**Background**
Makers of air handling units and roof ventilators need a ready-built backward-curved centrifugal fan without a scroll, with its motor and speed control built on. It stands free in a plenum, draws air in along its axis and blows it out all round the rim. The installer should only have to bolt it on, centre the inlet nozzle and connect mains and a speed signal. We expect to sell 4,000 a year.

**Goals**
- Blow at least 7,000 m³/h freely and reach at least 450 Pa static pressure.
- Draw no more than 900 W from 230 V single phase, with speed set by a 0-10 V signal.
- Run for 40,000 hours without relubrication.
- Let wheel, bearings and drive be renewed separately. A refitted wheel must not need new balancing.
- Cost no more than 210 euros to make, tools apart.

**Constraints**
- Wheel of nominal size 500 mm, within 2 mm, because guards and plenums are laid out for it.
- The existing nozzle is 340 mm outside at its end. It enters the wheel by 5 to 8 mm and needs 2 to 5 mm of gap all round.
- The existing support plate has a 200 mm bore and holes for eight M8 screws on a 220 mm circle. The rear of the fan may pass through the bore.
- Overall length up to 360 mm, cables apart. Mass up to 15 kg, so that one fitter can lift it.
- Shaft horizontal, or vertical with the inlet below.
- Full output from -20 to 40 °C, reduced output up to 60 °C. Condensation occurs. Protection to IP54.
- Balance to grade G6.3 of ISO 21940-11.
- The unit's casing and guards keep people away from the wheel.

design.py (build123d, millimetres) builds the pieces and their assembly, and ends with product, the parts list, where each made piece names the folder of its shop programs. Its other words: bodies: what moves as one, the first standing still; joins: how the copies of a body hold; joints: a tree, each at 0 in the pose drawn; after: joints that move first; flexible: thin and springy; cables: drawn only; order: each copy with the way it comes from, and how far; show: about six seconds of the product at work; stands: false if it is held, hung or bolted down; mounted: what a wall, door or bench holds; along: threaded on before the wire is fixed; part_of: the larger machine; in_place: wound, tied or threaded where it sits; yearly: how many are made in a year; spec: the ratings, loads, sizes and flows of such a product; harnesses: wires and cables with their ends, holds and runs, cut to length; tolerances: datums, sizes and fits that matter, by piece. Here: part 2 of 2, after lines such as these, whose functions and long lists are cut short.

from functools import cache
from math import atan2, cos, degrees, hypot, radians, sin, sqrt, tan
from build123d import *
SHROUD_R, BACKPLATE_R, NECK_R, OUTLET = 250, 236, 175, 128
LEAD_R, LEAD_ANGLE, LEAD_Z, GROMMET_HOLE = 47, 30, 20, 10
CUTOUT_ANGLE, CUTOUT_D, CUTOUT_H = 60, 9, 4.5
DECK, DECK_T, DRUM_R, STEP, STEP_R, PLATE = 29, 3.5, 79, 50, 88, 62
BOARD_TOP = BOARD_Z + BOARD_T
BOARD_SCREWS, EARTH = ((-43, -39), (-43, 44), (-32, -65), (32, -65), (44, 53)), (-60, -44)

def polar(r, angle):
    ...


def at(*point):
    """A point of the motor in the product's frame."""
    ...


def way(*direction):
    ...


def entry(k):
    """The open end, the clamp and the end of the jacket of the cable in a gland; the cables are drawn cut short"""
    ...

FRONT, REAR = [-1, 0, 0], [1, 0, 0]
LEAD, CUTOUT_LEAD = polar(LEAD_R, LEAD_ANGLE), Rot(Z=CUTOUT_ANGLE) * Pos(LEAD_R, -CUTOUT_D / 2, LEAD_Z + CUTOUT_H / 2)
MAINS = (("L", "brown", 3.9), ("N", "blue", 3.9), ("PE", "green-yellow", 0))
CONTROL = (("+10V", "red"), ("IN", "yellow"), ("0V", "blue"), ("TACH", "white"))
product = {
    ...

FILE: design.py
    "harnesses": [
        # The earth lug goes on before its screw, and lies between washer and head, where no gap is drawn for it
        {"name": "Mains", "after": "Earth screw-1", "holds": entry(0)[1],
         "ends": {**entry(0)[0], "board": {"board": "Drive board-1", "ref": "J1"},
                  "earth": {"on": "Earth screw-1", "by": "ring M4", "at": at(*EARTH, BOARD_TOP - 0.5), "out": way(*polar(1, 45), 0), "row": FRONT}},
         "runs": [["outside", 33, "gland", 23, "jacket"], ["jacket", 21, "board"], ["jacket", 43, "earth"]],
         "cables": [{"kind": "3x1.0 cable", "d": 6.3, "from": "outside", "to": "jacket",
                     "cores": [[net, str(k + 1), str(k + 1), colour, amps] for k, (net, colour, amps) in enumerate(MAINS)]}],
         "wires": [[net, f"jacket.{k + 1}", end, f"1.0 mm2 {colour}", amps] for k, ((net, colour, amps), end) in enumerate(zip(MAINS, ("board.2", "board.1", "earth.1")))]},
        {"name": "Control", "after": "Earth screw-1", "holds": entry(1)[1],
         "ends": {**entry(1)[0], "board": {"board": "Drive board-1", "ref": "J2"}},
         "runs": [["outside", 33, "gland", 23, "jacket"], ["jacket", 26, "board"]],
         "cables": [{"kind": "4x0.34 cable", "d": 5.2, "from": "outside", "to": "jacket",
                     "cores": [[net, str(k + 1), str(k + 1), colour, 0.01] for k, (net, colour) in enumerate(CONTROL)]}],
         "wires": [[net, f"jacket.{k + 1}", f"board.{k + 1}", f"0.34 mm2 {colour}", 0.01] for k, (net, colour) in enumerate(CONTROL)]},
        {"name": "Phases", "after": "@wound stator", "holds": {"grommet": {"by": "Grommet-1", "at": at(*LEAD, DECK + DECK_T / 2), "along": REAR}},
         "ends": {"coils": {"on": "Winding-1", "by": "lead", "at": at(*LEAD, LEAD_Z), "out": REAR},
                  "cutout": {"on": "Thermal cut-out-1", "by": "lead", "at": at(*CUTOUT_LEAD.position), "out": way(*polar(1, CUTOUT_ANGLE - 90), 0)},
                  "board": {"board": "Drive board-1", "ref": "J3", "fitted_in_place": True}, "trip": {"board": "Drive board-1", "ref": "J4", "fitted_in_place": True}},
         "runs": [["coils", 11, "grommet", 115, at(62, 0, 55), "board"], ["cutout", 25, "grommet", 110, at(40, 50, 55), "trip"]],
         "wires": [*[[net, f"coils.{k + 1}", f"board.{k + 1}", f"AWG20 PTFE {colour}", 2.7] for k, (net, colour) in enumerate(zip("UVW", ("black", "brown", "grey")))],
                   *[[net, f"cutout.{k + 1}", f"trip.{k + 1}", "AWG24 PTFE white", 0.01] for k, net in enumerate(("LOOP", "ENABLE"))]]},
    ],
    "spec": {
        "volts": 230, "watts": 800, "ip": 54, "size": [320, 500, 500], "grams": 13200,
        "mates": [["Stator flange-1", "PCD 220"], ["Stator flange-1", "M8"], ["Stator flange-1", "housing seat 6204"], ["Shaft-1", "shaft seat 6204"]],
        "flows": [{"of": "air", "bar": 0.005, "in": at(0, 0, -OUTLET), "out": at(*polar(BACKPLATE_R - 30, 106), -OUTLET / 2), "bore": 55}],
        "loads": [{"joint": "spin", "newton_metres": 5.3}, {"on": "Backplate-1", "newtons": 50, "way": FRONT}],
    },
    "show": [{"move": {"spin": 1080}, "seconds": 6, "steady": True}],
    "stands": False,
    "mounted": ["Stator flange-1"],  # the support lies on the housing's lugs, and its screws pass through them into the flange
    "part_of": "air handling unit",
}
